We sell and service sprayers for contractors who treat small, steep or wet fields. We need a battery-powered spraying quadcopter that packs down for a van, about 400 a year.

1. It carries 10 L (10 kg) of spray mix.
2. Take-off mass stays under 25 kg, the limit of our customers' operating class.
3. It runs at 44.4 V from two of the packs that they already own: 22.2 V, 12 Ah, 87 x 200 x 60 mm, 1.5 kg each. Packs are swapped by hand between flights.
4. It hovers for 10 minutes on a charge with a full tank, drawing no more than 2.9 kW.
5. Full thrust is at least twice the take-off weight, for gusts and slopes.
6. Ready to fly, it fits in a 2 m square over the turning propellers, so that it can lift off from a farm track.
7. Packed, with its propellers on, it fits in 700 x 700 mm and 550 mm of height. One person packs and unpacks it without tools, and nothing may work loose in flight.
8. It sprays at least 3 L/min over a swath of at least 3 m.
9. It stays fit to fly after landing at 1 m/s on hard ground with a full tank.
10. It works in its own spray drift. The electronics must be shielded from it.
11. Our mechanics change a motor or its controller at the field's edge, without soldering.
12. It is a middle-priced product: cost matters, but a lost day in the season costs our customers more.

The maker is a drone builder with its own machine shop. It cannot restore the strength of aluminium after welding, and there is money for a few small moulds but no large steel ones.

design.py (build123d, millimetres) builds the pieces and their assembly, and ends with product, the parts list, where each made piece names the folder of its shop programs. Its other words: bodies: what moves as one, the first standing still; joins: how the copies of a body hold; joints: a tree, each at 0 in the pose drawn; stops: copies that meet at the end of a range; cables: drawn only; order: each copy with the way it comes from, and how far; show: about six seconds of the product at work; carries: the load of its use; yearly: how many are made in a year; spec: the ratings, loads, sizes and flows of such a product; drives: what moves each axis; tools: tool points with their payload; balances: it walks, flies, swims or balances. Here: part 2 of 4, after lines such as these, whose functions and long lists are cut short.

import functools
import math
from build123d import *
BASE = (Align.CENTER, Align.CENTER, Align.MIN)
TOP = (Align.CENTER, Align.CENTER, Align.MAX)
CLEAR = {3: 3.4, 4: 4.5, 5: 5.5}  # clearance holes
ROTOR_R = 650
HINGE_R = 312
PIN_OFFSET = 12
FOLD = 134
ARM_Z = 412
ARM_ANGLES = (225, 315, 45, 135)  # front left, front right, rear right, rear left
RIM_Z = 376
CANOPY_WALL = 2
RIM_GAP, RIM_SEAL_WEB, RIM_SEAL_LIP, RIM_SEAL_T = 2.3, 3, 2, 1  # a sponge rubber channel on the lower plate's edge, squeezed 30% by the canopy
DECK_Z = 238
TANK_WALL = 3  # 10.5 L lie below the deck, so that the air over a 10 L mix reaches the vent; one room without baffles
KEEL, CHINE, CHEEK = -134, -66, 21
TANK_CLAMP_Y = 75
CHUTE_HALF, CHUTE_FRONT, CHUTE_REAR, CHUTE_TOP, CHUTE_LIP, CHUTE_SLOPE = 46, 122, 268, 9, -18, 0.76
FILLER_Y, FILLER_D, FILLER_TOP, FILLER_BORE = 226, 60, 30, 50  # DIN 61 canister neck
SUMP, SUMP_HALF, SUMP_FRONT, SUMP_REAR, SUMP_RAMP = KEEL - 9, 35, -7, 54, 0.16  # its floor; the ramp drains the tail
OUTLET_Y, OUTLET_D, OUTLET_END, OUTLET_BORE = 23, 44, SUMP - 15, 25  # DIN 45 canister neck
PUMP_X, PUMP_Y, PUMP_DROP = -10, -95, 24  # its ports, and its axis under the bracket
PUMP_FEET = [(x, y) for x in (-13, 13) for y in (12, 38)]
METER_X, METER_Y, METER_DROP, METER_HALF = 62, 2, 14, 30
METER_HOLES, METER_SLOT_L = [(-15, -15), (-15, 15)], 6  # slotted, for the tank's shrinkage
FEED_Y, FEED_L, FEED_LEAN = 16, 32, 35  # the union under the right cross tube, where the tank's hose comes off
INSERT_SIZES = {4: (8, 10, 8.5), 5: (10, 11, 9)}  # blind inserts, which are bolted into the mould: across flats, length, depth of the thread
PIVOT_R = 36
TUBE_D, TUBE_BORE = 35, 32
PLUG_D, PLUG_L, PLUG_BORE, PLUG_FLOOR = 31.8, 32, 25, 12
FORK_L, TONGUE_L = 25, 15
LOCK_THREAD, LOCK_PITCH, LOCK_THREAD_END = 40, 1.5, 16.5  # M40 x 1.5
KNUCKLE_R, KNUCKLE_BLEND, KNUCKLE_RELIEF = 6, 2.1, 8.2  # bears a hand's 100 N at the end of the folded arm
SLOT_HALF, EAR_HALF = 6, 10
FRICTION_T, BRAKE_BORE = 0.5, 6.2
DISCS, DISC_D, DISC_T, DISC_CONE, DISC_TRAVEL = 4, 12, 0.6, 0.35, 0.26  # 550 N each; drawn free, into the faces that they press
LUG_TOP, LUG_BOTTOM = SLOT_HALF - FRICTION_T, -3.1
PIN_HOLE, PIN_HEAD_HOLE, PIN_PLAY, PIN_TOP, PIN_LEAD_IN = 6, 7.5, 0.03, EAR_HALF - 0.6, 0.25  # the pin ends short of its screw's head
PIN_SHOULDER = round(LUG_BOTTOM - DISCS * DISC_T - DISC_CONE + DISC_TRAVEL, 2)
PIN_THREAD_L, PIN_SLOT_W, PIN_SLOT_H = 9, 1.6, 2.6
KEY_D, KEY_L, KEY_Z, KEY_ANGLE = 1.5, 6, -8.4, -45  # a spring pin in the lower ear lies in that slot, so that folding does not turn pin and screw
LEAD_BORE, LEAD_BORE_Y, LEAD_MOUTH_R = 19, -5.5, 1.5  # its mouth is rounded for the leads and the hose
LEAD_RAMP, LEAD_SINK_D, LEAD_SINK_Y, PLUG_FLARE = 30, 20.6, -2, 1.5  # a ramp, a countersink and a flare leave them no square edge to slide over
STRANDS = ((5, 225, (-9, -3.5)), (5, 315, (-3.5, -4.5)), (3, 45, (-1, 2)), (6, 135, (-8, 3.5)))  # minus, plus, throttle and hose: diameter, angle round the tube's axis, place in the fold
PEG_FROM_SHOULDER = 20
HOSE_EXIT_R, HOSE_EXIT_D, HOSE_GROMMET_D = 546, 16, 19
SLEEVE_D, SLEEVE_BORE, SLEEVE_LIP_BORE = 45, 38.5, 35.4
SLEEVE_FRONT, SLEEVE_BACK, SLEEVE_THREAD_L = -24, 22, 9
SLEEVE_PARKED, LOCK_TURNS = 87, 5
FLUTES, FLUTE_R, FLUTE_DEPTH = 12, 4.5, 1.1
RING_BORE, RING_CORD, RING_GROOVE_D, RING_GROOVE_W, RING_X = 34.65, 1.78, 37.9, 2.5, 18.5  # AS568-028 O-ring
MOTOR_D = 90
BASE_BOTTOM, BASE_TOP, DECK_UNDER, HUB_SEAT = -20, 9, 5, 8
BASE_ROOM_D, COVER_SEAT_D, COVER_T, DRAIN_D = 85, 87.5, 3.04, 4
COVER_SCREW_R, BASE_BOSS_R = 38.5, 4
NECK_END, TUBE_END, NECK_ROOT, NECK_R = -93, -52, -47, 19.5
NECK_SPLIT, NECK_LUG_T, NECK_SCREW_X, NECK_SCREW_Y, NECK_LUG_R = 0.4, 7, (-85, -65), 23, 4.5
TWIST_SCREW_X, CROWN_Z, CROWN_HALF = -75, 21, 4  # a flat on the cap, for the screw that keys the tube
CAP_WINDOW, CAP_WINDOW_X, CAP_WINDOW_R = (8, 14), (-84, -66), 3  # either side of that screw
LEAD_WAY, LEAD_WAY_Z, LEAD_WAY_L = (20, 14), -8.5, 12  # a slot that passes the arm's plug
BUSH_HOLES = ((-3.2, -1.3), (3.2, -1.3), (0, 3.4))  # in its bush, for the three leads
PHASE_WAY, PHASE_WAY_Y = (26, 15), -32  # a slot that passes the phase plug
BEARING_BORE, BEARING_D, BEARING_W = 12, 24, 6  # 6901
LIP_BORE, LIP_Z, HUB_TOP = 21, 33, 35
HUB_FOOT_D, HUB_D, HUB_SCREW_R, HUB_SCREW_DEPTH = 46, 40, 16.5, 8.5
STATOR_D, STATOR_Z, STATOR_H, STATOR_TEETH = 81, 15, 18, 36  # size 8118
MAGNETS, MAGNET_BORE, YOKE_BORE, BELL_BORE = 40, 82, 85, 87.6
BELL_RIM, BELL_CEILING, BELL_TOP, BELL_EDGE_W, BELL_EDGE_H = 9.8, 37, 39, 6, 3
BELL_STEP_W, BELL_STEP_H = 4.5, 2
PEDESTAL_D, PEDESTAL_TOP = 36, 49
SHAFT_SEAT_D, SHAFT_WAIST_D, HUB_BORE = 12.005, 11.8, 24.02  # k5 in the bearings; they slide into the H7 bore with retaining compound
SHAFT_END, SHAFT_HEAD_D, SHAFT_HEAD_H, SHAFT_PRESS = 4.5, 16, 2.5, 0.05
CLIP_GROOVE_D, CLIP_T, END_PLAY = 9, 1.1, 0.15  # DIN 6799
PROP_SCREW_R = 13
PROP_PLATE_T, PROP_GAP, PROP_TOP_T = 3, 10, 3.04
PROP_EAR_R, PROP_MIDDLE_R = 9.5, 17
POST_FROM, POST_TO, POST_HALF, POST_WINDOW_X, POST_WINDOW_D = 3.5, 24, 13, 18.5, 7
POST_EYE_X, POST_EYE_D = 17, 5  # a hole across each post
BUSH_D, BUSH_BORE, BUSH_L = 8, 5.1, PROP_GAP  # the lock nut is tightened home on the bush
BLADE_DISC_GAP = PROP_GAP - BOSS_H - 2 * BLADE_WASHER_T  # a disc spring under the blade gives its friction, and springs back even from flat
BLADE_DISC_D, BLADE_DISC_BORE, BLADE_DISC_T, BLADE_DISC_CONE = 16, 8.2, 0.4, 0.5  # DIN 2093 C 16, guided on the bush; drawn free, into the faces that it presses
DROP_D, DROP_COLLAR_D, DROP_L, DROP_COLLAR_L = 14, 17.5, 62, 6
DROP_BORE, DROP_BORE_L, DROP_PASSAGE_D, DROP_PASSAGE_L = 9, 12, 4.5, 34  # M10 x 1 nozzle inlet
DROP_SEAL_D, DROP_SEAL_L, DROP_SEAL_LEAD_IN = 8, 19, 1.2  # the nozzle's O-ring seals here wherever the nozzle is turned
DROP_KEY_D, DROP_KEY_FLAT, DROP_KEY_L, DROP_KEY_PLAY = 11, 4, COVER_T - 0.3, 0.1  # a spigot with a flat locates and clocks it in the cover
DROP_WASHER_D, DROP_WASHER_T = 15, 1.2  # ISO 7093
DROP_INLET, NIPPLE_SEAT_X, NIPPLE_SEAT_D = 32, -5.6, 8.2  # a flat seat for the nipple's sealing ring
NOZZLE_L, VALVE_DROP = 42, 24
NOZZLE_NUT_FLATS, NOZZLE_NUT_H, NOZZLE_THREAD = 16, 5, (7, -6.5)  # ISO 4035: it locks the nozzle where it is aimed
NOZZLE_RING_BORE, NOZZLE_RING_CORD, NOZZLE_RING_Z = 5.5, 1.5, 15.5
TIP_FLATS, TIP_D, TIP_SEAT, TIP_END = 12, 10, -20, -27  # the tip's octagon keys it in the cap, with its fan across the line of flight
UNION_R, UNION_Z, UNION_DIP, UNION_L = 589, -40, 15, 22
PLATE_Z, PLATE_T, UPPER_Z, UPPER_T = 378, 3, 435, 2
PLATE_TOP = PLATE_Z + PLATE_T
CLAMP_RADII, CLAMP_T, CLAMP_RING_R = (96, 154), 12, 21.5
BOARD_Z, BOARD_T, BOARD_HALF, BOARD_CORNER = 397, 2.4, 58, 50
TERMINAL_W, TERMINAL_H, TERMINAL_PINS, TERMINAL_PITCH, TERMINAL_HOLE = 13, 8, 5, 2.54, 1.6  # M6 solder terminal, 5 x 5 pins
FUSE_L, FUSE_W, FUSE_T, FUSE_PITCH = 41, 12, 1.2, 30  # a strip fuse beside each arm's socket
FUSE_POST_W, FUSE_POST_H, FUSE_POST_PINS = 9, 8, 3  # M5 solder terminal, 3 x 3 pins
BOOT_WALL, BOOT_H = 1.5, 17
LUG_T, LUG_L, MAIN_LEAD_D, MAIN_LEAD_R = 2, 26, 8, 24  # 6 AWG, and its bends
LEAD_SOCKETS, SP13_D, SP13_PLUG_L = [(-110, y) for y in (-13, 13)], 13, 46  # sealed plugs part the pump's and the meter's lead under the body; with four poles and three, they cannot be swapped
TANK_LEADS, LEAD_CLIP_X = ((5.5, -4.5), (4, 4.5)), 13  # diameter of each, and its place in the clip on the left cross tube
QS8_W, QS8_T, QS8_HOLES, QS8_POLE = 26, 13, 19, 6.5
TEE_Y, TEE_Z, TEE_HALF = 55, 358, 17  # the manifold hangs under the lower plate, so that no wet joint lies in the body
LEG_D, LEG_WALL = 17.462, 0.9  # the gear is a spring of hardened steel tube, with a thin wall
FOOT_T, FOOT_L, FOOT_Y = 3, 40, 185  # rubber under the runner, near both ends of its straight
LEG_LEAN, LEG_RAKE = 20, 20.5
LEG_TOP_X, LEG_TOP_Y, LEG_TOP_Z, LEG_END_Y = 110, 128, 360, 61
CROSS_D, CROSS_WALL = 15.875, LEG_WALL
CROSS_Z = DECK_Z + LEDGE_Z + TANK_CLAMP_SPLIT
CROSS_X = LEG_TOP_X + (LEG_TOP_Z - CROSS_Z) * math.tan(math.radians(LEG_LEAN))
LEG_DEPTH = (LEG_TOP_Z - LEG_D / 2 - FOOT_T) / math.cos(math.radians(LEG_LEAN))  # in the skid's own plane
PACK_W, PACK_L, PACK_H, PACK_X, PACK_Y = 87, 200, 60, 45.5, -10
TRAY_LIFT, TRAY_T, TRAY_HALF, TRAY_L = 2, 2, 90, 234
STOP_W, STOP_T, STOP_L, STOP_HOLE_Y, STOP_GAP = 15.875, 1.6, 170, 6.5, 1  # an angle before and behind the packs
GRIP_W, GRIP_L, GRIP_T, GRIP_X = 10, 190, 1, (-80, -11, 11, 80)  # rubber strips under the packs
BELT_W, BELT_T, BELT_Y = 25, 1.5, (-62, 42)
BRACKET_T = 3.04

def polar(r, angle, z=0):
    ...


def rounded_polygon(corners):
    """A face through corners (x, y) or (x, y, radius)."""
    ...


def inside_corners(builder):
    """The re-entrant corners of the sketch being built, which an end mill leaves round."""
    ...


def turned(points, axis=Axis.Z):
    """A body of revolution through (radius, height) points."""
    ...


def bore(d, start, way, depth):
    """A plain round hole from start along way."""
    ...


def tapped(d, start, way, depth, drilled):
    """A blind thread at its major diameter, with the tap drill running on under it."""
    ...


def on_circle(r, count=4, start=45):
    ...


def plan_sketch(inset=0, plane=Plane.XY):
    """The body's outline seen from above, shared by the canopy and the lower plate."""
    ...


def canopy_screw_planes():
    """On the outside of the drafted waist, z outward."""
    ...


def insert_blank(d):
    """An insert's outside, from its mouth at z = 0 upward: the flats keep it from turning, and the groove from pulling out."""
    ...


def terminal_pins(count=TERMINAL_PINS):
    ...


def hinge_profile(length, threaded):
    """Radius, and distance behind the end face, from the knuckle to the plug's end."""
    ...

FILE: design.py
def lead_passage(way):
    """The room of the bore for the leads, along x: a rounded mouth, and a ramp into the plug's bore."""
    wall, mouth, floor, front = LEAD_BORE / 2, LEAD_BORE / 2 + LEAD_MOUTH_R, way * PLUG_FLOOR, -way * KNUCKLE_R
    run_out = floor + way * wall / 2 / math.tan(math.radians(LEAD_RAMP))
    with BuildPart() as passage:
        with BuildSketch():
            with BuildLine():
                Polyline((way * LEAD_MOUTH_R, wall), (floor, wall), (run_out, wall / 2), (run_out, 0), (front, 0), (front, mouth), (0, mouth))
                TangentArc((0, mouth), (way * LEAD_MOUTH_R, wall), tangent=(0, -1))
            make_face()
        revolve(axis=Axis.X)
    return passage.part


def hinge_half(way, length, threaded, knuckle_top, knuckle_bottom):
    """Half a fold, which lies on the side way of its end face. The bevel behind the pin is the folded stop."""
    bevel = math.tan(math.radians(90 - FOLD / 2))
    with BuildPart() as half:
        room = [(PLUG_BORE / 2 + PLUG_FLARE, length + PLUG_L), (PLUG_BORE / 2, length + PLUG_L - PLUG_FLARE), (PLUG_BORE / 2, PLUG_FLOOR), (0, PLUG_FLOOR), (0, -KNUCKLE_R)]
        add(turned([(r, way * x) for r, x in hinge_profile(length, threaded) + room], Axis.X))
        with BuildSketch() as plan:
            add(rounded_polygon([(0, -30), (0, PIN_OFFSET), (way * 70, PIN_OFFSET + 70 * bevel), (way * 70, -30)]))
            with Locations((0, PIN_OFFSET)):
                Circle(KNUCKLE_R)
            fillet(inside_corners(plan), KNUCKLE_BLEND)
        extrude(plan.sketch, 30, both=True, mode=Mode.INTERSECT)
        for s, z in ((1, knuckle_top), (-1, knuckle_bottom)):
            add(bore(2 * KNUCKLE_RELIEF, (0, PIN_OFFSET, z), (0, 0, s), 20), mode=Mode.SUBTRACT)
        add(Pos(0, LEAD_BORE_Y, 0) * lead_passage(way), mode=Mode.SUBTRACT)
        add(Solid.make_cone(LEAD_SINK_D / 2, 0, LEAD_SINK_D / 2, Plane((way * PLUG_FLOOR, LEAD_SINK_Y, 0), z_dir=(-way, 0, 0))), mode=Mode.SUBTRACT)
        add(bore(3, (way * (length + PEG_FROM_SHOULDER), 0, 0), (0, 0, -1), 20), mode=Mode.SUBTRACT)
    return half.part


def make_hinge_fork():
    with BuildPart() as fork:
        add(hinge_half(-1, FORK_L, True, EAR_HALF, -EAR_HALF))
        with Locations((-KNUCKLE_RELIEF, 0, 0)):
            Box(20, 30, 2 * SLOT_HALF, align=(Align.MIN, Align.MIN, Align.CENTER), mode=Mode.SUBTRACT)
        add(bore(PIN_HOLE, (0, PIN_OFFSET, -20), (0, 0, 1), 40), mode=Mode.SUBTRACT)
        add(bore(PIN_HEAD_HOLE, (0, PIN_OFFSET, 0), (0, 0, -1), 20), mode=Mode.SUBTRACT)
        add(bore(KEY_D, (0, PIN_OFFSET, KEY_Z), polar(1, KEY_ANGLE), KNUCKLE_RELIEF), mode=Mode.SUBTRACT)
    return fork.part


def make_hinge_tongue():
    with BuildPart() as tongue:
        add(hinge_half(1, TONGUE_L, False, LUG_TOP, LUG_BOTTOM))
        with Locations((0, PIN_OFFSET)):
            Hole(PIN_HOLE / 2)
    return tongue.part


def pin_profile():
    """From the tapped end to the slotted one; z = 0 lies on the tube's axis."""
    r, head = (PIN_HOLE - PIN_PLAY) / 2, (PIN_HEAD_HOLE - PIN_PLAY) / 2
    return [(r - PIN_LEAD_IN, PIN_TOP), (r, PIN_TOP - 3 * PIN_LEAD_IN), (r, PIN_SHOULDER), (head, PIN_SHOULDER), (head, -EAR_HALF)]


def make_hinge_pin():
    """Its head slides in the lower ear, and its shoulder bears the disc springs."""
    with BuildPart() as pin:
        add(turned([(0, PIN_TOP), *pin_profile(), (0, -EAR_HALF)]))
        add(tapped(4, (0, 0, PIN_TOP), (0, 0, -1), PIN_THREAD_L, PIN_THREAD_L + 2.5), mode=Mode.SUBTRACT)
        with Locations((0, 0, -EAR_HALF)):
            Box(2 * PIN_HEAD_HOLE, PIN_SLOT_W, PIN_SLOT_H, align=BASE, mode=Mode.SUBTRACT)
    return pin.part


def make_lock_sleeve():
    """Along z from the fold's end faces, as locked: the lip pulls on the tongue's shoulder."""
    r, front, back = SLEEVE_D / 2, SLEEVE_FRONT, SLEEVE_BACK
    relief, groove = front + SLEEVE_THREAD_L, RING_X - RING_GROOVE_W / 2
    with BuildPart() as sleeve:
        add(turned([(r - 0.5, front), (r, front + 0.5), (r, back - 0.5), (r - 0.5, back), (SLEEVE_LIP_BORE / 2, back),
                    (SLEEVE_LIP_BORE / 2, groove + RING_GROOVE_W), (RING_GROOVE_D / 2, groove + RING_GROOVE_W), (RING_GROOVE_D / 2, groove),
                    (SLEEVE_LIP_BORE / 2, groove), (SLEEVE_LIP_BORE / 2, TONGUE_L), (SLEEVE_BORE / 2, TONGUE_L), (SLEEVE_BORE / 2, relief + 3),
                    (LOCK_THREAD / 2 + 0.1, relief + 3), (LOCK_THREAD / 2 + 0.1, relief), (LOCK_THREAD / 2, relief), (LOCK_THREAD / 2, front)]))
        with PolarLocations(r + FLUTE_R - FLUTE_DEPTH, FLUTES, 180 / FLUTES):
            Cylinder(FLUTE_R, 60, mode=Mode.SUBTRACT)
    return sleeve.part


# ---------------------------------------------------------------- drive


def neck_section(side):
    """Half the tube clamp, across the arm: side 1 above the split, -1 below."""
    with BuildSketch() as section:
        Circle(NECK_R)
        Rectangle(2 * (NECK_SCREW_Y + NECK_LUG_R + 1), 2 * NECK_LUG_T)
        fillet(inside_corners(section), 6)
        if side > 0:
            x, y, _ = polar(NECK_R, math.degrees(math.atan2(CROWN_Z, CROWN_HALF) - math.acos(NECK_R / math.hypot(CROWN_Z, CROWN_HALF))))
            Polygon((x, y), (CROWN_HALF, CROWN_Z), (-CROWN_HALF, CROWN_Z), (-x, y), align=None)
        with Locations((0, side * NECK_SPLIT)):
            Rectangle(80, 30, align=(Align.CENTER, Align.MAX if side > 0 else Align.MIN), mode=Mode.SUBTRACT)
    return Plane.YZ.offset(NECK_END) * section.sketch


def neck_plan(with_cup):
    with BuildSketch() as plan:
        with Locations((NECK_END, 0)):
            Rectangle(-NECK_END if with_cup else NECK_ROOT - NECK_END, 2 * NECK_R + 1, align=(Align.MIN, Align.CENTER))
        with Locations(*[(x, 0) for x in NECK_SCREW_X]):
            SlotCenterToCenter(2 * NECK_SCREW_Y, 2 * NECK_LUG_R, rotation=90)
        if with_cup:
            Circle(MOTOR_D / 2)
            fillet([v for v in inside_corners(plan) if v.X > NECK_ROOT], 18)
        fillet(inside_corners(plan), 2.9)
    return plan.sketch


NECK_SCREWS = [(x, s * NECK_SCREW_Y) for x in NECK_SCREW_X for s in (1, -1)]
COVER_Z = BASE_BOTTOM + 3.1  # the cover's seat


def make_motor_base():
    with BuildPart() as base:
        extrude(neck_section(-1), NECK_ROOT - NECK_END)
        with Locations((NECK_ROOT, 0, BASE_BOTTOM)):
            Box(100, 100, -NECK_SPLIT - BASE_BOTTOM, align=(Align.MIN, Align.CENTER, Align.MIN))
        extrude(neck_plan(True), 30, both=True, mode=Mode.INTERSECT)
        with Locations((0, 0, -NECK_SPLIT)):
            Cylinder(MOTOR_D / 2, BASE_TOP + NECK_SPLIT, align=BASE)
        with BuildSketch() as web:  # the wall round the controller's room, with four bosses
            Circle(MOTOR_D)
            Circle(BASE_ROOM_D / 2, mode=Mode.SUBTRACT)
            with PolarLocations(COVER_SCREW_R + 4, 4, 45):
                SlotCenterToCenter(8, 2 * BASE_BOSS_R)
            fillet(inside_corners(web), 3.3)
        room = Face(web.sketch.faces()[0].inner_wires()[0])
        extrude(Pos(0, 0, BASE_BOTTOM) * room, DECK_UNDER - BASE_BOTTOM, dir=(0, 0, 1), mode=Mode.SUBTRACT)
        add(bore(COVER_SEAT_D, (0, 0, COVER_Z), (0, 0, -1), 4), mode=Mode.SUBTRACT)
        add(bore(HUB_FOOT_D + 0.1, (0, 0, HUB_SEAT), (0, 0, 1), 3), mode=Mode.SUBTRACT)
        add(bore(TUBE_D, (TUBE_END, 0, 0), (-1, 0, 0), 50), mode=Mode.SUBTRACT)
        with BuildSketch(Plane.YZ.offset(TUBE_END)) as lead_way:
            with Locations((0, LEAD_WAY_Z)):
                SlotOverall(*LEAD_WAY)
        extrude(lead_way.sketch, LEAD_WAY_L, mode=Mode.SUBTRACT)
        with BuildSketch(Plane.XY.offset(DECK_UNDER)) as phase_way:
            with Locations((0, PHASE_WAY_Y)):
                SlotOverall(*PHASE_WAY)
        extrude(phase_way.sketch, BASE_TOP - DECK_UNDER, mode=Mode.SUBTRACT)
        for at, d in [((0, 0), LIP_BORE), *[(p, CLEAR[4]) for p in on_circle(HUB_SCREW_R)]]:
            add(bore(d, (*at, DECK_UNDER), (0, 0, 1), 5), mode=Mode.SUBTRACT)
        for x, y in on_circle(COVER_SCREW_R):
            add(tapped(3, (x, y, COVER_Z), (0, 0, 1), 7.5, 10), mode=Mode.SUBTRACT)
        for x, y in NECK_SCREWS:
            add(bore(3, (x, y, 0), (0, 0, -1), 15), mode=Mode.SUBTRACT)
    return base.part


NECK_SEAT_Z = NECK_LUG_T - 0.5


def make_motor_clamp_cap():
    with BuildPart() as cap:
        extrude(neck_section(1), NECK_ROOT - NECK_END)
        extrude(neck_plan(False), 30, mode=Mode.INTERSECT)
        add(bore(TUBE_D, (TUBE_END, 0, 0), (-1, 0, 0), 50), mode=Mode.SUBTRACT)
        for x, y in NECK_SCREWS:
            add(bore(CLEAR[3], (x, y, 0), (0, 0, 1), 20), mode=Mode.SUBTRACT)
            add(bore(6.2, (x, y, NECK_SEAT_Z), (0, 0, 1), 20), mode=Mode.SUBTRACT)
        add(bore(3, (TWIST_SCREW_X, 0, 0), (0, 0, 1), 25), mode=Mode.SUBTRACT)
        with BuildSketch():
            with Locations(*[(x, 0) for x in CAP_WINDOW_X]):
                RectangleRounded(*CAP_WINDOW, CAP_WINDOW_R)
        extrude(amount=CROWN_Z, mode=Mode.SUBTRACT)
    return cap.part


def drop_key(play=0):
    """The drop tube's spigot, whose flat lies on the side of the inlet."""
    with BuildSketch() as key:
        Circle(DROP_KEY_D / 2 + play)
        with Locations((-DROP_KEY_FLAT - play, 0)):
            Rectangle(DROP_KEY_D, DROP_KEY_D, align=(Align.MAX, Align.CENTER), mode=Mode.SUBTRACT)
    return key.sketch


def make_base_cover():
    with BuildPart() as cover:
        with BuildSketch():
            Circle(COVER_SEAT_D / 2 - 0.25)
            add(drop_key(DROP_KEY_PLAY), mode=Mode.SUBTRACT)
            with Locations(*on_circle(COVER_SCREW_R)):
                Circle(CLEAR[3] / 2, mode=Mode.SUBTRACT)
            with Locations(*on_circle(COVER_SCREW_R, 2, 90)):  # spray that gets in runs out
                Circle(DRAIN_D / 2, mode=Mode.SUBTRACT)
        extrude(amount=COVER_T)
    return cover.part


def make_stator_hub():
    foot, seat = HUB_FOOT_D / 2, HUB_D / 2 - 0.02
    with BuildPart() as hub:
        add(turned([(HUB_BORE / 2 + 0.4, HUB_SEAT), (foot - 0.3, HUB_SEAT), (foot, HUB_SEAT + 0.3), (foot, STATOR_Z), (seat, STATOR_Z), (seat, HUB_TOP - 0.6), (seat - 0.6, HUB_TOP),
                    (LIP_BORE / 2, HUB_TOP), (LIP_BORE / 2, LIP_Z), (HUB_BORE / 2, LIP_Z), (HUB_BORE / 2, HUB_SEAT + 0.4)]))
        for x, y in on_circle(HUB_SCREW_R):
            add(tapped(4, (x, y, HUB_SEAT), (0, 0, 1), HUB_SCREW_DEPTH, HUB_SCREW_DEPTH + 2.5), mode=Mode.SUBTRACT)
    return hub.part


SPACER_D, SPACER_BORE, SPACER_L = BEARING_D - 0.1, 21.4, LIP_Z - HUB_SEAT - 2 * BEARING_W
COLLAR_D, COLLAR_BORE, COLLAR_L = 15.4, 12.1, BELL_CEILING - LIP_Z


def ring(outside, inside, length):
    with BuildPart() as part:
        with BuildSketch():
            Circle(outside / 2)
            Circle(inside / 2, mode=Mode.SUBTRACT)
        extrude(amount=length)
    return part.part


def make_bearing_spacer():
    return ring(SPACER_D, SPACER_BORE, SPACER_L)


def make_inner_spacer():
    """Between the inner rings, so that the shaft is pressed in without loading the balls."""
    return ring(COLLAR_D, COLLAR_BORE, SPACER_L)


def make_shaft_collar():
    return ring(COLLAR_D, COLLAR_BORE, COLLAR_L)


def make_blade_bush():
    return ring(BUSH_D, BUSH_BORE, BUSH_L)


def make_motor_bell():
    r, inner, step = MOTOR_D / 2, BELL_BORE / 2, BELL_CEILING - BELL_STEP_H
    with BuildPart() as bell:
        add(turned([(inner, BELL_RIM), (r, BELL_RIM), (r, BELL_TOP - BELL_EDGE_H), (r - BELL_EDGE_W, BELL_TOP), (PEDESTAL_D / 2, BELL_TOP),
                    (PEDESTAL_D / 2, PEDESTAL_TOP - 0.5), (PEDESTAL_D / 2 - 0.5, PEDESTAL_TOP), (BEARING_BORE / 2, PEDESTAL_TOP),
                    (BEARING_BORE / 2, BELL_CEILING), (inner - BELL_STEP_W, BELL_CEILING), (inner - BELL_STEP_W, step), (inner, step)]))
        for x, y in on_circle(PROP_SCREW_R):
            add(bore(3, (x, y, PEDESTAL_TOP), (0, 0, -1), 12), mode=Mode.SUBTRACT)
    return bell.part


CLIP_GROOVE = (HUB_SEAT - END_PLAY - CLIP_T, HUB_SEAT - END_PLAY + 0.05)
SHAFT_WAIST = (HUB_SEAT + BEARING_W + 1, LIP_Z - BEARING_W - 1)


def shaft_profile():
    """From the clip end to the head, without the clip's groove and the waist."""
    r, press, top = SHAFT_SEAT_D / 2, (BEARING_BORE + SHAFT_PRESS) / 2, PEDESTAL_TOP + SHAFT_HEAD_H
    return [(r - 0.5, SHAFT_END), (r, SHAFT_END + 0.5), (r, BELL_CEILING - 0.5), (press, BELL_CEILING), (press, PEDESTAL_TOP),
            (SHAFT_HEAD_D / 2 - 0.02, PEDESTAL_TOP), (SHAFT_HEAD_D / 2 - 0.02, top - 0.5), (SHAFT_HEAD_D / 2 - 0.52, top)]


def make_motor_shaft():
    with BuildPart() as shaft:
        add(turned([(0, SHAFT_END), *shaft_profile(), (0, PEDESTAL_TOP + SHAFT_HEAD_H)]))
        for d, (low, high) in ((CLIP_GROOVE_D, CLIP_GROOVE), (SHAFT_WAIST_D, SHAFT_WAIST)):
            add(Pos(0, 0, low) * ring(20, d, high - low), mode=Mode.SUBTRACT)
    return shaft.part


def make_propeller_hub():
    with BuildPart() as hub:
        with BuildSketch() as plate:
            SlotCenterToCenter(2 * PIVOT_R, 2 * PROP_EAR_R)
            RectangleRounded(2 * POST_TO, 2 * POST_HALF, 1)
            fillet(inside_corners(plate), 2.1)
        extrude(amount=PROP_PLATE_T)
        with BuildSketch(Plane.XY.offset(PROP_PLATE_T)):
            RectangleRounded(2 * POST_TO, 2 * POST_HALF, 1)
            Rectangle(2 * POST_FROM, 40, mode=Mode.SUBTRACT)
        extrude(amount=PROP_GAP)
        Hole(SHAFT_HEAD_D / 2)
        with GridLocations(2 * POST_WINDOW_X, 0, 2, 1):
            Hole(POST_WINDOW_D / 2)
        with GridLocations(2 * PIVOT_R, 0, 2, 1):
            Hole(BUSH_BORE / 2)
        with Locations(*on_circle(PROP_SCREW_R)):
            Hole(CLEAR[3] / 2)
        for x in (-POST_EYE_X, POST_EYE_X):
            add(bore(POST_EYE_D, (x, -POST_HALF, PROP_PLATE_T + PROP_GAP / 2), (0, 1, 0), 2 * POST_HALF), mode=Mode.SUBTRACT)
    return hub.part


def make_propeller_plate():
    with BuildPart() as plate:
        with BuildSketch() as outline:
            SlotCenterToCenter(2 * PIVOT_R, 2 * PROP_EAR_R)
            RectangleRounded(2 * PROP_MIDDLE_R, 2 * POST_HALF + 2, 7)
            fillet(inside_corners(outline), 6)
            with GridLocations(2 * PIVOT_R, 0, 2, 1):
                Circle(BUSH_BORE / 2, mode=Mode.SUBTRACT)
            with Locations(*on_circle(PROP_SCREW_R)):
                Circle(CLEAR[3] / 2, mode=Mode.SUBTRACT)
            with GridLocations(2 * POST_WINDOW_X + 4, 0, 2, 1):
                RectangleRounded(12, 10, 3, mode=Mode.SUBTRACT)
            SlotOverall(16, 9, mode=Mode.SUBTRACT)
        extrude(amount=PROP_TOP_T)
    return plate.part


def nozzle_socket():
    """Radius and height of the drop tube's lower bore: the thread's core, a lead-in, and the seat of the O-ring."""
    return [(d / 2, depth - DROP_L) for d, depth in ((DROP_BORE, 0), (DROP_BORE, DROP_BORE_L), (DROP_SEAL_D, DROP_BORE_L + DROP_SEAL_LEAD_IN), (DROP_SEAL_D, DROP_SEAL_L))]

def make_drop_tube():
    """Hangs from z = 0; the liquid enters at its side and leaves below."""
    r, collar = DROP_D / 2, DROP_COLLAR_D / 2
    with BuildPart() as tube:
        add(turned([(0, 0), (r - 0.4, 0), (r, -0.4), (r, DROP_COLLAR_L - DROP_L), (collar - 0.5, DROP_COLLAR_L - DROP_L), (collar, DROP_COLLAR_L - DROP_L - 0.5),
                    (collar, 0.5 - DROP_L), (collar - 0.5, -DROP_L), (0, -DROP_L)]))
        extrude(drop_key(), DROP_KEY_L)
        add(turned([(DROP_KEY_D / 2 - 0.3, DROP_KEY_L), (r, DROP_KEY_L), (r, DROP_KEY_L - 0.3 - r + DROP_KEY_D / 2)]), mode=Mode.SUBTRACT)
        add(tapped(5, (0, 0, DROP_KEY_L), (0, 0, -1), 10, 13), mode=Mode.SUBTRACT)
        add(turned([(0, -DROP_L), *nozzle_socket(), (0, DROP_SEAL_L - DROP_L)]), mode=Mode.SUBTRACT)
        add(bore(10, (0, 0, -DROP_L), (0, 0, 1), 9), mode=Mode.SUBTRACT)
        add(bore(DROP_PASSAGE_D, (0, 0, -DROP_L), (0, 0, 1), DROP_PASSAGE_L), mode=Mode.SUBTRACT)
        add(tapped(5, (NIPPLE_SEAT_X, 0, -DROP_INLET), (1, 0, 0), 6, 7.3), mode=Mode.SUBTRACT)
        add(bore(NIPPLE_SEAT_D, (NIPPLE_SEAT_X, 0, -DROP_INLET), (-1, 0, 0), 3), mode=Mode.SUBTRACT)
    return tube.part


# ---------------------------------------------------------------- standard parts

CAP_HEAD = {3: (5.5, 3, 2.5), 4: (7, 4, 3)}  # ISO 4762: diameter, height, key
BUTTON_HEAD = {3: (5.7, 1.65, 2), 4: (7.6, 2.2, 2.5), 5: (9.5, 2.75, 3), 6: (10.5, 3.3, 4)}  # ISO 7380
LOCK_NUT = {5: (8, 4.7, 6.2)}  # ISO 7040: across flats, hexagon, overall


def make_screw(standard, d, length):
    r = d / 2
    shank = [(0, -length), (r - 0.12 * d, -length), (r, 0.12 * d - length)]
    with BuildPart() as screw:
        if standard == "ISO4762":
            head, top, key = CAP_HEAD[d]
            add(turned([*shank, (r, 0), (head / 2, 0), (head / 2, 0.9 * top), (0.45 * head, top), (0, top)]))
        elif standard == "ISO7380":
            head, top, key = BUTTON_HEAD[d]
            with BuildSketch(Plane.XZ):
                with BuildLine():
                    Polyline((0.2 * head, top), (0, top), *shank, (r, 0), (head / 2, 0), (head / 2, 0.15 * top))
                    RadiusArc((head / 2, 0.15 * top), (0.2 * head, top), -0.8 * head)
                make_face()
            revolve()
        elif standard == "ISO10642":
            top, key = 0, 2
            add(turned([*shank, (r, -0.62 * d), (1.12 * d, 0), (0, 0)]))
        else:
            top, key = 0, r
            add(turned([*shank, (r, 0), (0, 0)]))
        with BuildSketch(Plane.XY.offset(top)):
            RegularPolygon(key / 2, 6, major_radius=False)
        extrude(amount=-0.4 * d, mode=Mode.SUBTRACT)
    return screw.part


def make_lock_nut(d):
    flats, hexagon, overall = LOCK_NUT[d]
    with BuildPart() as nut:
        with BuildSketch():
            RegularPolygon(flats / 2, 6, major_radius=False)
        extrude(amount=hexagon)
        Cylinder(0.46 * flats, overall, align=BASE)
        Hole(d / 2)
    return nut.part


def make_thin_nut(d, flats, height):
    with BuildPart() as nut:
        with BuildSketch():
            RegularPolygon(flats / 2, 6, major_radius=False)
        extrude(amount=height)
        add(turned([(d / 2, 0), (flats / 2, 0), (0.6 * flats, 0.06 * flats), (0.6 * flats, height - 0.06 * flats), (flats / 2, height), (d / 2, height)]), mode=Mode.INTERSECT)
    return nut.part


def make_insert(d):
    with BuildPart() as insert:
        add(insert_blank(d))
        Cylinder(d / 2, INSERT_SIZES[d][2], align=BASE, mode=Mode.SUBTRACT)
    return insert.part


def make_hinge_spring():
    """Its inner edge stands on z = 0."""
    inner, outer = BRAKE_BORE / 2, DISC_D / 2
    return turned([(inner, 0), (outer, DISC_CONE), (outer, DISC_CONE + DISC_T), (inner, DISC_T)])


def make_hinge_key():
    with BuildPart() as key:
        add(ring(KEY_D + 0.04, KEY_D - 0.6, KEY_L))
        Box(KEY_D, 0.15, KEY_L, align=(Align.MIN, Align.CENTER, Align.MIN), mode=Mode.SUBTRACT)
    return key.part


def make_shaft_clip():
    with BuildPart() as clip:
        with BuildSketch():
            Circle(9.25)
            Circle(CLIP_GROOVE_D / 2, mode=Mode.SUBTRACT)
            Polygon((0, -3.8), (4, -3.8), (10, -6), (10, 6), (4, 3.8), (0, 3.8), align=None, mode=Mode.SUBTRACT)
        extrude(amount=CLIP_T)
    return clip.part


def make_blade_spring():
    """Its outer edge stands on the hub's ear at z = 0, and its inner edge lifts the washer."""
    inner, outer, foot = BLADE_DISC_BORE / 2, BLADE_DISC_D / 2, (BLADE_DISC_GAP - BLADE_DISC_CONE - BLADE_DISC_T) / 2
    return turned([(inner, foot + BLADE_DISC_CONE), (outer, foot), (outer, foot + BLADE_DISC_T), (inner, foot + BLADE_DISC_CONE + BLADE_DISC_T)])


def make_o_ring(inside, cord):
    with BuildPart() as seal:
        Torus((inside + cord) / 2, cord / 2)
    return seal.part


def make_board_spacer():
    with BuildPart() as spacer:
        with BuildSketch():
            RegularPolygon(2.75, 6, major_radius=False)
            Circle(1.5, mode=Mode.SUBTRACT)
        extrude(amount=BOARD_Z - PLATE_TOP)
    return spacer.part


# ---------------------------------------------------------------- bought units

COIL_R, END_TURN = 34.5, 3
ESC_Z, ESC_T = COVER_Z, 5
PHASE_SOCKET = Pos(-4, 22, ESC_T)  # its mouth, on the controller


def make_stator():
    with BuildPart() as stator:
        with BuildSketch(Plane.XY.offset(STATOR_Z)):
            Circle(STATOR_D / 2)
            Circle(HUB_D / 2, mode=Mode.SUBTRACT)
            with PolarLocations(STATOR_D / 2, STATOR_TEETH, 180 / STATOR_TEETH):
                Rectangle(20, 1.4, mode=Mode.SUBTRACT)
            with PolarLocations(25, 12):
                Circle(3.2, mode=Mode.SUBTRACT)
        extrude(amount=STATOR_H)
        with BuildPart(mode=Mode.PRIVATE) as coil:
            with BuildSketch(Plane.YZ):
                RectangleRounded(5, STATOR_H + 2 * END_TURN, 2)
            extrude(amount=4, both=True)
        with Locations((0, 0, STATOR_Z + STATOR_H / 2)):
            with PolarLocations(COIL_R, STATOR_TEETH):
                add(coil.part)
    return stator.part


def make_magnet_ring():
    with BuildPart() as rotor:
        add(Pos(0, 0, STATOR_Z - 1) * ring(BELL_BORE - 0.1, YOKE_BORE, BELL_CEILING - BELL_STEP_H - STATOR_Z + 1))
        with BuildSketch(Plane.XY.offset(STATOR_Z)):
            with PolarLocations(MAGNET_BORE / 2, MAGNETS):
                Rectangle(2, 5.4, align=(Align.MIN, Align.CENTER))
        extrude(amount=STATOR_H)
    return rotor.part


def make_speed_controller():
    """A potted round board with its lead terminal, phase socket and capacitors."""
    with BuildPart() as esc:
        add(ring(67, DROP_WASHER_D + 2, ESC_T))
        with Locations((-25, 0, ESC_T)):
            Box(10, 18, 10, align=BASE)
        add(PHASE_SOCKET * make_socket(MR60))
        with Locations(*[(x, y, ESC_T) for x, y in ((-22, -16), (-12, -21), (-2, -14))]):
            Cylinder(5, 10.5, align=BASE)
    return esc.part


def make_lead_bush():
    """Slit, so that it goes round the leads after their plug has passed, and grips them; drawn shut."""
    with BuildPart() as bush:
        with BuildSketch():
            SlotOverall(*[size + 0.5 for size in LEAD_WAY])
            for at, (d, *_) in zip(BUSH_HOLES, STRANDS):
                with Locations(at):
                    Circle(d / 2, mode=Mode.SUBTRACT)
        extrude(amount=8)
    return bush.part


def make_hose_nipple():
    with BuildPart() as nipple:
        add(turned([(1.5, -4), (2.5, -4), (2.5, 0), (3.6, 0), (3.6, 3), (2.1, 3), (2.1, 6), (2.7, 6), (2, 10), (1.5, 10)]))
    return nipple.part


def make_nozzle_body():
    """With its diaphragm drip valve, which points inboard."""
    (top, root), nose, groove = NOZZLE_THREAD, DROP_SEAL_D / 2 - 0.1, DROP_SEAL_D / 2 - 0.8 * NOZZLE_RING_CORD
    low, high = NOZZLE_RING_Z - 1, NOZZLE_RING_Z + 1
    with BuildPart() as body:
        add(turned([(0, high + 1), (nose, high + 1), (nose, high), (groove, high), (groove, low), (nose, low), (nose, top), (5, top), (5, root), (8.5, root), (8.5, -11),
                    (9.8, -11), (9.8, -13.5), (8, -13.5), (8, -NOZZLE_L - 8), (0, -NOZZLE_L - 8)]))
        with BuildSketch(Plane.YZ.offset(-18)):
            with Locations((0, -VALVE_DROP)):
                Circle(14)
                with PolarLocations(14, 6, 30):
                    Circle(3)
        extrude(amount=-9)
        add(bore(19, (0, 0, -VALVE_DROP), (-1, 0, 0), 18))
        add(bore(15, (0, 0, -VALVE_DROP), (-1, 0, 0), 36))
        Hole(1.5)
    return body.part


def make_nozzle_cap():
    """A winged bayonet cap round the screen and fan tip; z = 0 is its rim."""
    with BuildPart() as cap:
        add(turned([(0, 0), (12.5, 0), (13, -1), (13, -15), (11.5, -20), (8, -22), (7.5, -25), (0, -25)]))
        with BuildSketch(Plane.XY.offset(-3)):
            SlotOverall(38, 5, rotation=90)
        extrude(amount=-14)
        Cylinder(8, 8, align=TOP, mode=Mode.SUBTRACT)
        with BuildSketch():
            RegularPolygon(TIP_FLATS / 2, 8, major_radius=False, rotation=22.5)
        extrude(amount=TIP_SEAT, mode=Mode.SUBTRACT)
        Hole(TIP_D / 2)
    return cap.part


def make_nozzle_tip():
    """As it lies in the cap; its fan spreads along x."""
    with BuildPart() as tip:
        with BuildSketch(Plane.XY.offset(-8)):
            RegularPolygon(TIP_FLATS / 2, 8, major_radius=False, rotation=22.5)
        extrude(amount=TIP_SEAT + 8)
        add(bore(TIP_D, (0, 0, TIP_SEAT), (0, 0, -1), TIP_SEAT - TIP_END))
        Hole(1)
        with Locations((0, 0, TIP_END)):
            Box(TIP_D + 2, 1.2, 3, mode=Mode.SUBTRACT)
    return tip.part


def make_hose_union(hose, outside, length):
    r, h = outside / 2, length / 2
    return turned([(hose / 2, -h), (r, -h), (r, -4), (r - 1.3, -2.5), (r - 1.3, 2.5), (r, 4), (r, h), (hose / 2, h)])


def make_cable_tie():
    """Round the cross tube, at the origin, and the feed union beside it."""
    with BuildPart() as tie:
        with BuildSketch():
            with Locations((CROSS_D / 2, 0)):
                SlotCenterToCenter(CROSS_D, CROSS_D + 1.6)
                SlotCenterToCenter(CROSS_D, CROSS_D, mode=Mode.SUBTRACT)
        extrude(amount=1.8, both=True)
        with Locations((CROSS_D / 2, -CROSS_D / 2 - 0.8)):
            Box(5, 3, 5, align=(Align.CENTER, Align.MAX, Align.CENTER))
    return tie.part


def collet(hose):
    return ring(hose + 5, hose, 2.5)


def make_hose_tee(branch):
    """Its run takes the 6 mm hose, and its branch one of that diameter."""
    ports = (((1, 0, 0), 6), ((-1, 0, 0), 6), ((0, 1, 0), branch))
    with BuildPart() as tee:
        add(bore(12, (-TEE_HALF, 0, 0), (1, 0, 0), 2 * TEE_HALF))
        add(bore(10, (0, 0, 0), (0, 1, 0), TEE_HALF))
        add(bore(branch + 6, (0, TEE_HALF, 0), (0, -1, 0), 9))
        add(bore(4.5, (-TEE_HALF, 0, 0), (1, 0, 0), 2 * TEE_HALF), mode=Mode.SUBTRACT)
        add(bore(4, (0, 0, 0), (0, 1, 0), TEE_HALF), mode=Mode.SUBTRACT)
        for mouth, hose in ports:
            add(bore(hose, Vector(mouth) * TEE_HALF, -Vector(mouth), 12), mode=Mode.SUBTRACT)
    return tee.part


def make_tee_clip():
    """Stuck under the lower plate; it grips a tee's run, which lies along x."""
    with BuildPart() as clip:
        with BuildSketch(Plane.YZ.offset(8)):
            Circle(7.5)
            Rectangle(5, PLATE_Z - TEE_Z, align=(Align.CENTER, Align.MIN))
            Circle(6, mode=Mode.SUBTRACT)
            Rectangle(9, 10, align=(Align.CENTER, Align.MAX), mode=Mode.SUBTRACT)
        extrude(amount=7)
        with Locations((11.5, 0, PLATE_Z - TEE_Z)):
            Box(16, 16, 1.5, align=TOP)
    return clip.part


def make_plate_grommet(hole, way):
    r = hole / 2
    return turned([(way / 2, -1.5), (r, -1.5), (r + 0.7, 0), (r, 0), (r, PLATE_T), (r + 2.5, PLATE_T), (r + 2.5, PLATE_T + 1.5), (way / 2, PLATE_T + 1.5)])


def make_rim_seal():
    """As it lies round the lower plate, whose underside is z = 0."""
    edge = CANOPY_WALL + RIM_GAP
    with BuildPart() as seal:
        extrude(plan_sketch(edge - RIM_SEAL_WEB, Plane.XY.offset(-RIM_SEAL_T)), PLATE_T + 2 * RIM_SEAL_T)
        extrude(plan_sketch(edge), PLATE_T, mode=Mode.SUBTRACT)
        extrude(plan_sketch(edge + RIM_SEAL_LIP), 2 * PLATE_T, both=True, mode=Mode.SUBTRACT)
    return seal.part


def make_lead_clip():
    """Snaps on the cross tube, which lies along y, from above; the leads snap into its two upright slots."""
    r = CROSS_D / 2
    with BuildPart() as clip:
        with BuildSketch(Plane.XZ):
            Circle(r + 1.5)
            Rectangle(LEAD_CLIP_X + 3, 6, align=(Align.MIN, Align.CENTER))
            Circle(r, mode=Mode.SUBTRACT)
            Rectangle(CROSS_D - 1.5, CROSS_D, align=(Align.CENTER, Align.MAX), mode=Mode.SUBTRACT)
        extrude(amount=9, both=True)
        with BuildSketch():
            for d, y in TANK_LEADS:
                with Locations((LEAD_CLIP_X, y)):
                    Circle(d / 2)
                    Rectangle(4, d - 1, align=(Align.MIN, Align.CENTER))
        extrude(amount=4, both=True, mode=Mode.SUBTRACT)
    return clip.part


HOSE_EXIT_Z, HOSE_EXIT_WAY = -(TUBE_D + TUBE_BORE) / 4, polar(1, 45).rotate(Axis.X, -90)


def make_hose_grommet():
    """As it lies in the outer tube's underside, with its membrane tight round the hose; the origin is on the tube's axis."""
    with BuildPart() as grommet:
        for d, outside, inside in ((HOSE_GROMMET_D, TUBE_D + 2.4, TUBE_D), (HOSE_EXIT_D, TUBE_D, TUBE_BORE), (HOSE_EXIT_D + 1.6, TUBE_BORE, TUBE_BORE - 2)):
            add(Plane.YZ.offset(-20) * ring(outside, inside, 40) & bore(d, (0, 0, 0), (0, 0, -1), TUBE_D))
        add(bore(6, Vector(0, 0, HOSE_EXIT_Z) - HOSE_EXIT_WAY * 10, HOSE_EXIT_WAY, 20), mode=Mode.SUBTRACT)
    return grommet.part


PORT_D, PORT_PITCH = 13.16, 1.337  # G 1/4
ELBOW_RISE, ELBOW_REACH, STUD_L = 15, 22, 21


def make_hose_elbow():
    with BuildPart() as elbow:
        add(turned([(0, -6), (PORT_D / 2, -6), (PORT_D / 2, 0), (9, 0), (9, 5), (8, 5), (8, ELBOW_RISE + 7), (5, ELBOW_RISE + 10), (0, ELBOW_RISE + 10)]))
        add(bore(15.5, (0, 0, ELBOW_RISE), (1, 0, 0), 10))
        add(bore(18, (9, 0, ELBOW_RISE), (1, 0, 0), ELBOW_REACH - 9))
        add(bore(8, (0, 0, -6), (0, 0, 1), ELBOW_RISE + 6), mode=Mode.SUBTRACT)
        add(bore(10, (-3, 0, ELBOW_RISE), (1, 0, 0), ELBOW_REACH + 3), mode=Mode.SUBTRACT)
    return elbow.part


def make_pump_outlet():
    return turned([(4, -6), (PORT_D / 2, -6), (PORT_D / 2, 0), (8.5, 0), (8.5, 7), (7.5, 8), (7.5, STUD_L), (4, STUD_L)])


PUMP_HALF, PUMP_MOTOR_Y = 24, 48


def make_pump():
    """Head, crank housing and stator; the ports lie on the x axis."""
    with BuildPart() as pump:
        with BuildSketch(Plane.XZ.offset(10)):
            with Locations((0, 4)):
                RectangleRounded(2 * PUMP_HALF, 30, 4)
        extrude(amount=-32)
        with BuildSketch(Plane.XY.offset(-11)):
            with Locations((0, 7)):
                RectangleRounded(42, 28, 6)
        extrude(amount=-3)
        with Locations(*[(x, y, -14) for x in (-16, 16) for y in (-2, 7, 16)]):
            Cylinder(2.6, 2, align=TOP)
        with BuildSketch(Plane.XZ.offset(10)):  # the valve chamber's boss and the head's screws
            with Locations((0, 4)):
                Circle(9)
                with GridLocations(37, 19, 2, 2):
                    Circle(2.6)
        extrude(amount=2)
        with Locations((0, 25, PUMP_DROP)):
            Box(36, 38, 12, align=TOP)
        add(bore(46, (0, 22, 0), (0, 1, 0), PUMP_MOTOR_Y - 22))
        add(bore(5.05, (0, PUMP_MOTOR_Y, 0), (0, -1, 0), 22), mode=Mode.SUBTRACT)
        add(bore(8, (-PUMP_HALF, 0, 0), (1, 0, 0), 2 * PUMP_HALF), mode=Mode.SUBTRACT)
        for s in (1, -1):
            add(bore(PORT_D, (s * PUMP_HALF, 0, 0), (-s, 0, 0), 9), mode=Mode.SUBTRACT)
        for x, y in PUMP_FEET:
            add(bore(3, (x, y, PUMP_DROP), (0, 0, -1), 8.5), mode=Mode.SUBTRACT)
    return pump.part


def make_pump_rotor():
    return turned([(0, -20), (2.5, -20), (2.5, 0.3), (22, 0.3), (22, 26), (19, 29), (0, 29)])


def make_flow_meter():
    """Hangs from z = 0; both ports are push-in sockets for the 8 mm hose."""
    with BuildPart() as meter:
        Cylinder(13, METER_DROP + 8, align=TOP)
        with BuildSketch():
            with Locations((-8, 0)):
                RectangleRounded(24, 40, 5)
            with Locations(*METER_HOLES):
                SlotOverall(METER_SLOT_L, CLEAR[4], rotation=90, mode=Mode.SUBTRACT)
        extrude(amount=-3)
        add(bore(14, (0, -METER_HALF, -METER_DROP), (0, 1, 0), 2 * METER_HALF))
        add(bore(6, (0, -METER_HALF, -METER_DROP), (0, 1, 0), 2 * METER_HALF), mode=Mode.SUBTRACT)
        for s in (1, -1):
            add(bore(8, (0, s * METER_HALF, -METER_DROP), (0, -s, 0), 15), mode=Mode.SUBTRACT)
    return meter.part


GASKET_T, STRAINER_T, CAP_TOP_T = 1.6, 1, 3


FILLER_L, OUTLET_L, NECK_FLANGE_T = FILLER_TOP - CHUTE_TOP, SUMP - OUTLET_END, 2


def make_tank_neck(d, hole, length, recess):
    """A threaded neck with a recess in its mouth, whose flange is spin-welded on the tank, with a pilot in its hole; z = 0 is the tank's skin."""
    r, pilot = d / 2, hole / 2 - 0.15
    return turned([(pilot - 2, -TANK_WALL), (pilot - 0.5, -TANK_WALL), (pilot, 0.5 - TANK_WALL), (pilot, 0), (r + 5, 0), (r + 5, NECK_FLANGE_T), (r, NECK_FLANGE_T), (r, length),
                   (hole / 2, length), (hole / 2, length - recess), (pilot - 2, length - recess)])


def neck_cap(neck, outside, skirt):
    """z = 0 is its ceiling."""
    with BuildPart() as cap:
        with BuildSketch(Plane.XY.offset(CAP_TOP_T)):
            Circle(outside / 2)
            with PolarLocations(outside / 2 + 1.5, 18):
                Circle(3, mode=Mode.SUBTRACT)
        extrude(amount=-CAP_TOP_T - skirt)
        Cylinder(neck / 2, skirt, align=TOP, mode=Mode.SUBTRACT)
    return cap.part


def make_filler_cap():
    with BuildPart() as cap:
        add(neck_cap(FILLER_D, 76, 20))
        Hole(1)  # vent
    return cap.part


def make_outlet_cap():
    with BuildPart() as cap:
        add(neck_cap(OUTLET_D, 53, 14))
        Cylinder(10, 4, align=TOP)
        Hole(PORT_D / 2)
    return cap.part


def make_strainer():
    return turned([(0, -30), (19, -30), (22.5, 0), (FILLER_BORE / 2 - 0.3, 0), (FILLER_BORE / 2 - 0.3, STRAINER_T), (21.6, STRAINER_T), (18.2, -29.2), (0, -29.2)])


def make_battery_pack():
    with BuildPart() as pack:
        Box(PACK_W, PACK_L, PACK_H, align=BASE)
        fillet(pack.edges(), 4)
    return pack.part


def make_battery_strap():
    """Round both packs and the tray; z = 0 is the tray's underside."""
    high, side = TRAY_T + GRIP_T + PACK_H, PACK_X + PACK_W / 2
    with BuildPart() as strap:
        with BuildSketch(Plane.XZ):
            inside = [(-TRAY_HALF, 0), (TRAY_HALF, 0), (TRAY_HALF, TRAY_T), (side, high, 4), (-side, high, 4), (-TRAY_HALF, TRAY_T)]
            add(rounded_polygon(inside))
            offset(amount=BELT_T)
            add(rounded_polygon(inside), mode=Mode.SUBTRACT)
        extrude(amount=BELT_W / 2, both=True)
        with Locations((0, 0, high + BELT_T)):
            Box(14, BELT_W + 5, 2.5, align=BASE)  # buckle
    return strap.part


def make_grip_strip():
    with BuildPart() as strip:
        Box(GRIP_W, GRIP_L, GRIP_T, align=BASE)
    return strip.part


def make_case(length, width, height):
    """A cased board."""
    with BuildPart() as case:
        with BuildSketch():
            RectangleRounded(length, width, 4)
        extrude(amount=height)
        chamfer(case.edges().group_by(Axis.Z)[-1], 1.5)
    return case.part


CONTROLLER = (48, 72, 18)
MODULE = (52, 34, 15)
RECEIVER = (36, 24, 12)
PAD_T = 3


SIGNAL = (8, 5.4, 9)  # width, height and length of a latched signal plug
PORT_Z = 4
PORTS = {  # on the flight controller: the mouth of each socket, and the way it faces
    **{f"throttle {k + 1}": (x * CONTROLLER[0] / 2, y * 24, 90 - 90 * x) for k, (x, y) in enumerate(((-1, -1), (1, -1), (1, 1), (-1, 1)))},
    **{name: (x, -CONTROLLER[1] / 2, 270) for name, x in (("supply", -10), ("satellite", 0), ("radio", 10))},
    **{name: (-CONTROLLER[0] / 2, y, 180) for name, y in (("pump", -8), ("meter", 8))}, "lamp": (0, CONTROLLER[1] / 2, 90)}


def port_places():
    return {name: Pos(x, y, PORT_Z) * Rot(0, 0, angle) for name, (x, y, angle) in PORTS.items()}


def make_flight_controller():
    with BuildPart() as controller:
        add(make_case(*CONTROLLER))
        with Locations(*port_places().values()):
            add(plug_nose(SIGNAL), mode=Mode.SUBTRACT)
    return controller.part


def make_controller_pad():
    with BuildPart() as pad:
        Box(CONTROLLER[0] - 8, CONTROLLER[1] - 8, PAD_T, align=BASE)
    return pad.part


def make_puck(d, height):
    with BuildPart() as puck:
        Cylinder(d / 2, height, align=BASE)
        fillet(puck.edges().sort_by(Axis.Z)[-1], height / 2)
    return puck.part


XT60 = (16, 8.4, 17)  # width, height and length of each half
XT30 = (10.4, 5.4, 11)
MR60 = (22, 8.4, 15)
PLUG_GRIP = 0.02


def make_socket(size):
    """Lies on the board, with its mouth at x = 0."""
    w, h, length = size
    with BuildPart() as socket:
        Box(length, w, h, align=(Align.MAX, Align.CENTER, Align.MIN))
        add(plug_nose(size), mode=Mode.SUBTRACT)
    return socket.part


def plug_nose(size, tight=0):
    w, h, length = size
    with BuildPart() as nose:
        with BuildSketch(Plane.YZ):  # keyed by two bevels
            Polygon((1 - w / 2, 1), (w / 2 - 2.2, 1), (w / 2 - 1, 2.2), (w / 2 - 1, h - 2.2), (w / 2 - 2.2, h - 1), (1 - w / 2, h - 1), align=None)
            if tight:
                offset(amount=tight, kind=Kind.INTERSECTION)
        extrude(amount=-0.45 * length)
    return nose.part


def make_plug(size):
    w, h, length = size
    with BuildPart() as plug:
        Box(0.7 * length, w, h, align=(Align.MIN, Align.CENTER, Align.MIN))
        add(plug_nose(size, PLUG_GRIP))
    return plug.part


SP13_FLANGE, SP13_THREAD, SP13_REAR = -2.5, -10, 10


def sp13_nose():
    with BuildPart() as nose:
        with BuildSketch(Plane.XY.offset(SP13_THREAD)):  # keyed by a flat
            Circle(4.5)
            with Locations((3.5, 0)):
                Rectangle(2, 9, align=(Align.MIN, Align.CENTER), mode=Mode.SUBTRACT)
        extrude(amount=6)
    return nose.part


def make_lead_socket():
    """Mouth down; its flange, whose gasket is left off, lies under the plate at z = 0."""
    with BuildPart() as socket:
        add(bore(SP13_D, (0, 0, SP13_THREAD), (0, 0, 1), SP13_REAR - SP13_THREAD))
        Cylinder(9.5, -SP13_FLANGE, align=TOP)
        add(sp13_nose(), mode=Mode.SUBTRACT)
    return socket.part


def make_lead_plug():
    """As it hangs in its socket; its coupling ring is drawn in one with it."""
    r, mouth = SP13_D / 2, SP13_FLANGE - 0.5
    with BuildPart() as plug:
        add(turned([(0, SP13_THREAD), (r, SP13_THREAD), (r, mouth), (9.4, mouth), (9.4, -16), (7.5, -17), (7.5, -32), (8, -32), (8, 3 - SP13_PLUG_L), (5, -SP13_PLUG_L), (0, -SP13_PLUG_L)]))
        add(sp13_nose())
    return plug.part


PACK_SOCKET_H, PACK_PLUG_L = 20, 12


def make_pack_socket():
    """Stands on the lower plate, mouth down."""
    with BuildPart() as socket:
        with BuildSketch():
            RectangleRounded(2 * QS8_HOLES + 8, QS8_T + 4, 3)
            with GridLocations(2 * QS8_HOLES, 0, 2, 1):
                Circle(1.5, mode=Mode.SUBTRACT)
        extrude(amount=5)
        Box(QS8_W + 3, QS8_T + 3, PACK_SOCKET_H, align=BASE)
        with BuildSketch():
            RectangleRounded(QS8_W, QS8_T, 2.5)
        extrude(amount=12, mode=Mode.SUBTRACT)
    return socket.part


def make_pack_plug():
    with BuildPart() as plug:
        with BuildSketch(Plane.XY.offset(12)):
            RectangleRounded(QS8_W + 2 * PLUG_GRIP, QS8_T + 2 * PLUG_GRIP, 2.5)
        extrude(amount=-12 - PACK_PLUG_L)
    return plug.part


def make_board_terminal():
    """Stands on the board, with its pins through it."""
    with BuildPart() as terminal:
        Box(TERMINAL_W, TERMINAL_W, TERMINAL_H, align=BASE)
        add(bore(6, (0, 0, TERMINAL_H), (0, 0, -1), TERMINAL_H - 0.8), mode=Mode.SUBTRACT)
        with BuildSketch():
            with Locations(*terminal_pins()):
                Rectangle(1, 1)
        extrude(amount=-BOARD_T - 1.5)
    return terminal.part


def make_fuse_terminal():
    """Stands on the board, with its pins through it."""
    with BuildPart() as terminal:
        Box(FUSE_POST_W, FUSE_POST_W, FUSE_POST_H, align=BASE)
        add(bore(5, (0, 0, FUSE_POST_H), (0, 0, -1), FUSE_POST_H - 0.8), mode=Mode.SUBTRACT)
        with BuildSketch():
            with Locations(*terminal_pins(FUSE_POST_PINS)):
                Rectangle(1, 1)
        extrude(amount=-BOARD_T - 1.5)
    return terminal.part


def make_arm_fuse():
    """Its two eyes lie on z = 0, with its housing between them."""
    with BuildPart() as fuse:
        with BuildSketch():
            SlotOverall(FUSE_L, FUSE_W)
            with GridLocations(FUSE_PITCH, 0, 2, 1):
                Circle(CLEAR[5] / 2, mode=Mode.SUBTRACT)
        extrude(amount=FUSE_T)
        Box(17, FUSE_W, 7, align=BASE)
    return fuse.part


def make_lead_lug():
    """Its palm lies on z = 0, and its barrel points along y."""
    with BuildPart() as lug:
        with BuildSketch():
            with Locations((0, 4)):
                SlotOverall(20, 12, rotation=90)
            Circle(3.2, mode=Mode.SUBTRACT)
        extrude(amount=LUG_T)
        add(bore(MAIN_LEAD_D, (0, LUG_L, MAIN_LEAD_D / 2), (0, -1, 0), 16))
        add(bore(5.6, (0, LUG_L, MAIN_LEAD_D / 2), (0, -1, 0), 12), mode=Mode.SUBTRACT)
    return lug.part


def make_terminal_boot():
    """Stretched over a terminal, its screw and its lug; it stands on the board."""
    barrel, w = TERMINAL_H + MAIN_LEAD_D / 2, TERMINAL_W - 0.4
    with BuildPart() as boot:
        for grow, mode in ((BOOT_WALL, Mode.ADD), (0, Mode.SUBTRACT)):
            Box(w + 2 * grow, w + 2 * grow, BOOT_H - BOOT_WALL + grow, align=BASE, mode=mode)
            with Locations((0, 0, TERMINAL_H - BOOT_WALL - 0.5)):
                Box(w + 2 * grow, 14.5 + grow, BOOT_H - TERMINAL_H + 0.5 + grow, align=(Align.CENTER, Align.MIN, Align.MIN), mode=mode)
            with BuildSketch(Plane.XZ.offset(-14)):
                with Locations((0, barrel)):
                    Circle(MAIN_LEAD_D / 2 + grow)
                    Rectangle(MAIN_LEAD_D + 2 * grow, barrel - TERMINAL_H + BOOT_WALL + 0.5, align=(Align.CENTER, Align.MAX))
            extrude(amount=12 - LUG_L, mode=mode)
    return boot.part


# ---------------------------------------------------------------- where everything sits

ARMS = range(4)
FLIP = Rot(180, 0, 0)
ACROSS = Location(Plane.YZ)  # a piece's z along the arm, its y up
ARM = [Rot(0, 0, a) * Pos(0, 0, ARM_Z) for a in ARM_ANGLES]
HINGE = [a * Pos(HINGE_R, 0, 0) for a in ARM]
OUTER = [h * Pos(0, PIN_OFFSET, 0) * Rot(0, 0, FOLD) * Pos(0, -PIN_OFFSET, 0) for h in HINGE]
PINS = [h * Pos(0, PIN_OFFSET, 0) * Rot(0, 0, KEY_ANGLE) for h in HINGE]
SLEEVE = [o * Pos(SLEEVE_PARKED, 0, 0) * ACROSS for o in OUTER]
MOTOR = [o * Pos(ROTOR_R - HINGE_R, 0, 0) for o in OUTER]
PROP = [m * Pos(0, 0, PEDESTAL_TOP) * Rot(0, 0, 90) for m in MOTOR]
PIVOTS = [m * Pos(0, s * PIVOT_R, PEDESTAL_TOP + PROP_PLATE_T) * Rot(0, 0, 180) for m in MOTOR for s in (1, -1)]
DROP = [m * Pos(0, 0, COVER_Z - COVER_T) for m in MOTOR]
NOZZLE = [d * Pos(0, 0, -DROP_L) for d in DROP]
PHASE_PLUGS = [m * Pos(0, 0, ESC_Z) * PHASE_SOCKET for m in MOTOR]
UNION = [o * Pos(UNION_R - HINGE_R, 0, UNION_Z) * Rot(0, 90 + UNION_DIP, 0) for o in OUTER]
CLAMPS = [a * Pos(r, 0, 0) * ACROSS for a in ARM for r in CLAMP_RADII]
CANOPY_SEATS = [Pos(0, 0, RIM_Z) * Location(p) for p in canopy_screw_planes()]
SIDES = (Rot(0, 0, 0), Rot(0, 0, 180))
SKID = [s * Location(Plane((LEG_TOP_X, 0, LEG_TOP_Z), x_dir=(0, 1, 0), z_dir=(math.cos(math.radians(LEG_LEAN)), 0, math.sin(math.radians(LEG_LEAN))))) for s in SIDES]
SKID_FEET = [s * Pos(LEG_TOP_X + LEG_DEPTH * math.sin(math.radians(LEG_LEAN)), y, LEG_D / 2 + FOOT_T) * Location(Plane.XZ) for s in SIDES for y in (-FOOT_Y, FOOT_Y)]
TANK_CLAMPS = [s * Pos(CROSS_X, y, CROSS_Z) * Location(Plane.XZ) for s in SIDES for y in (-TANK_CLAMP_Y, TANK_CLAMP_Y)]
TANK = Pos(0, 0, DECK_Z)
PUMP = Pos(PUMP_X, PUMP_Y, DECK_Z + KEEL - BRACKET_T - PUMP_DROP)
METER = Pos(METER_X, METER_Y, DECK_Z + KEEL)
OUTLET_CAP = Pos(0, OUTLET_Y, DECK_Z + OUTLET_END - GASKET_T) * FLIP
ELBOWS = [OUTLET_CAP * Pos(0, 0, CAP_TOP_T) * Rot(0, 0, 180), PUMP * Location(Plane((-PUMP_HALF, 0, 0), x_dir=(0, 1, 0), z_dir=(-1, 0, 0)))]
PUMP_OUTLET = PUMP * Pos(PUMP_HALF, 0, 0) * Rot(0, 90, 0)
LEAD_CLIP = Pos(-CROSS_X, 0, CROSS_Z)
FEED_UNION = Location(Plane((CROSS_X, FEED_Y, CROSS_Z), x_dir=(math.sin(math.radians(FEED_LEAN)), 0, -math.cos(math.radians(FEED_LEAN))), z_dir=(0, 1, 0))) * Pos(CROSS_D, 0, 0)
FILLER = Pos(0, FILLER_Y, DECK_Z + FILLER_TOP)
TRAY_Z = DECK_Z + TRAY_LIFT
TRAY_TOP = TRAY_Z + TRAY_T
STOPS = [Pos(0, PACK_Y, TRAY_TOP) * s * Pos(0, PACK_L / 2 + STOP_GAP, 0) for s in SIDES]
BOARD_TOP = BOARD_Z + BOARD_T
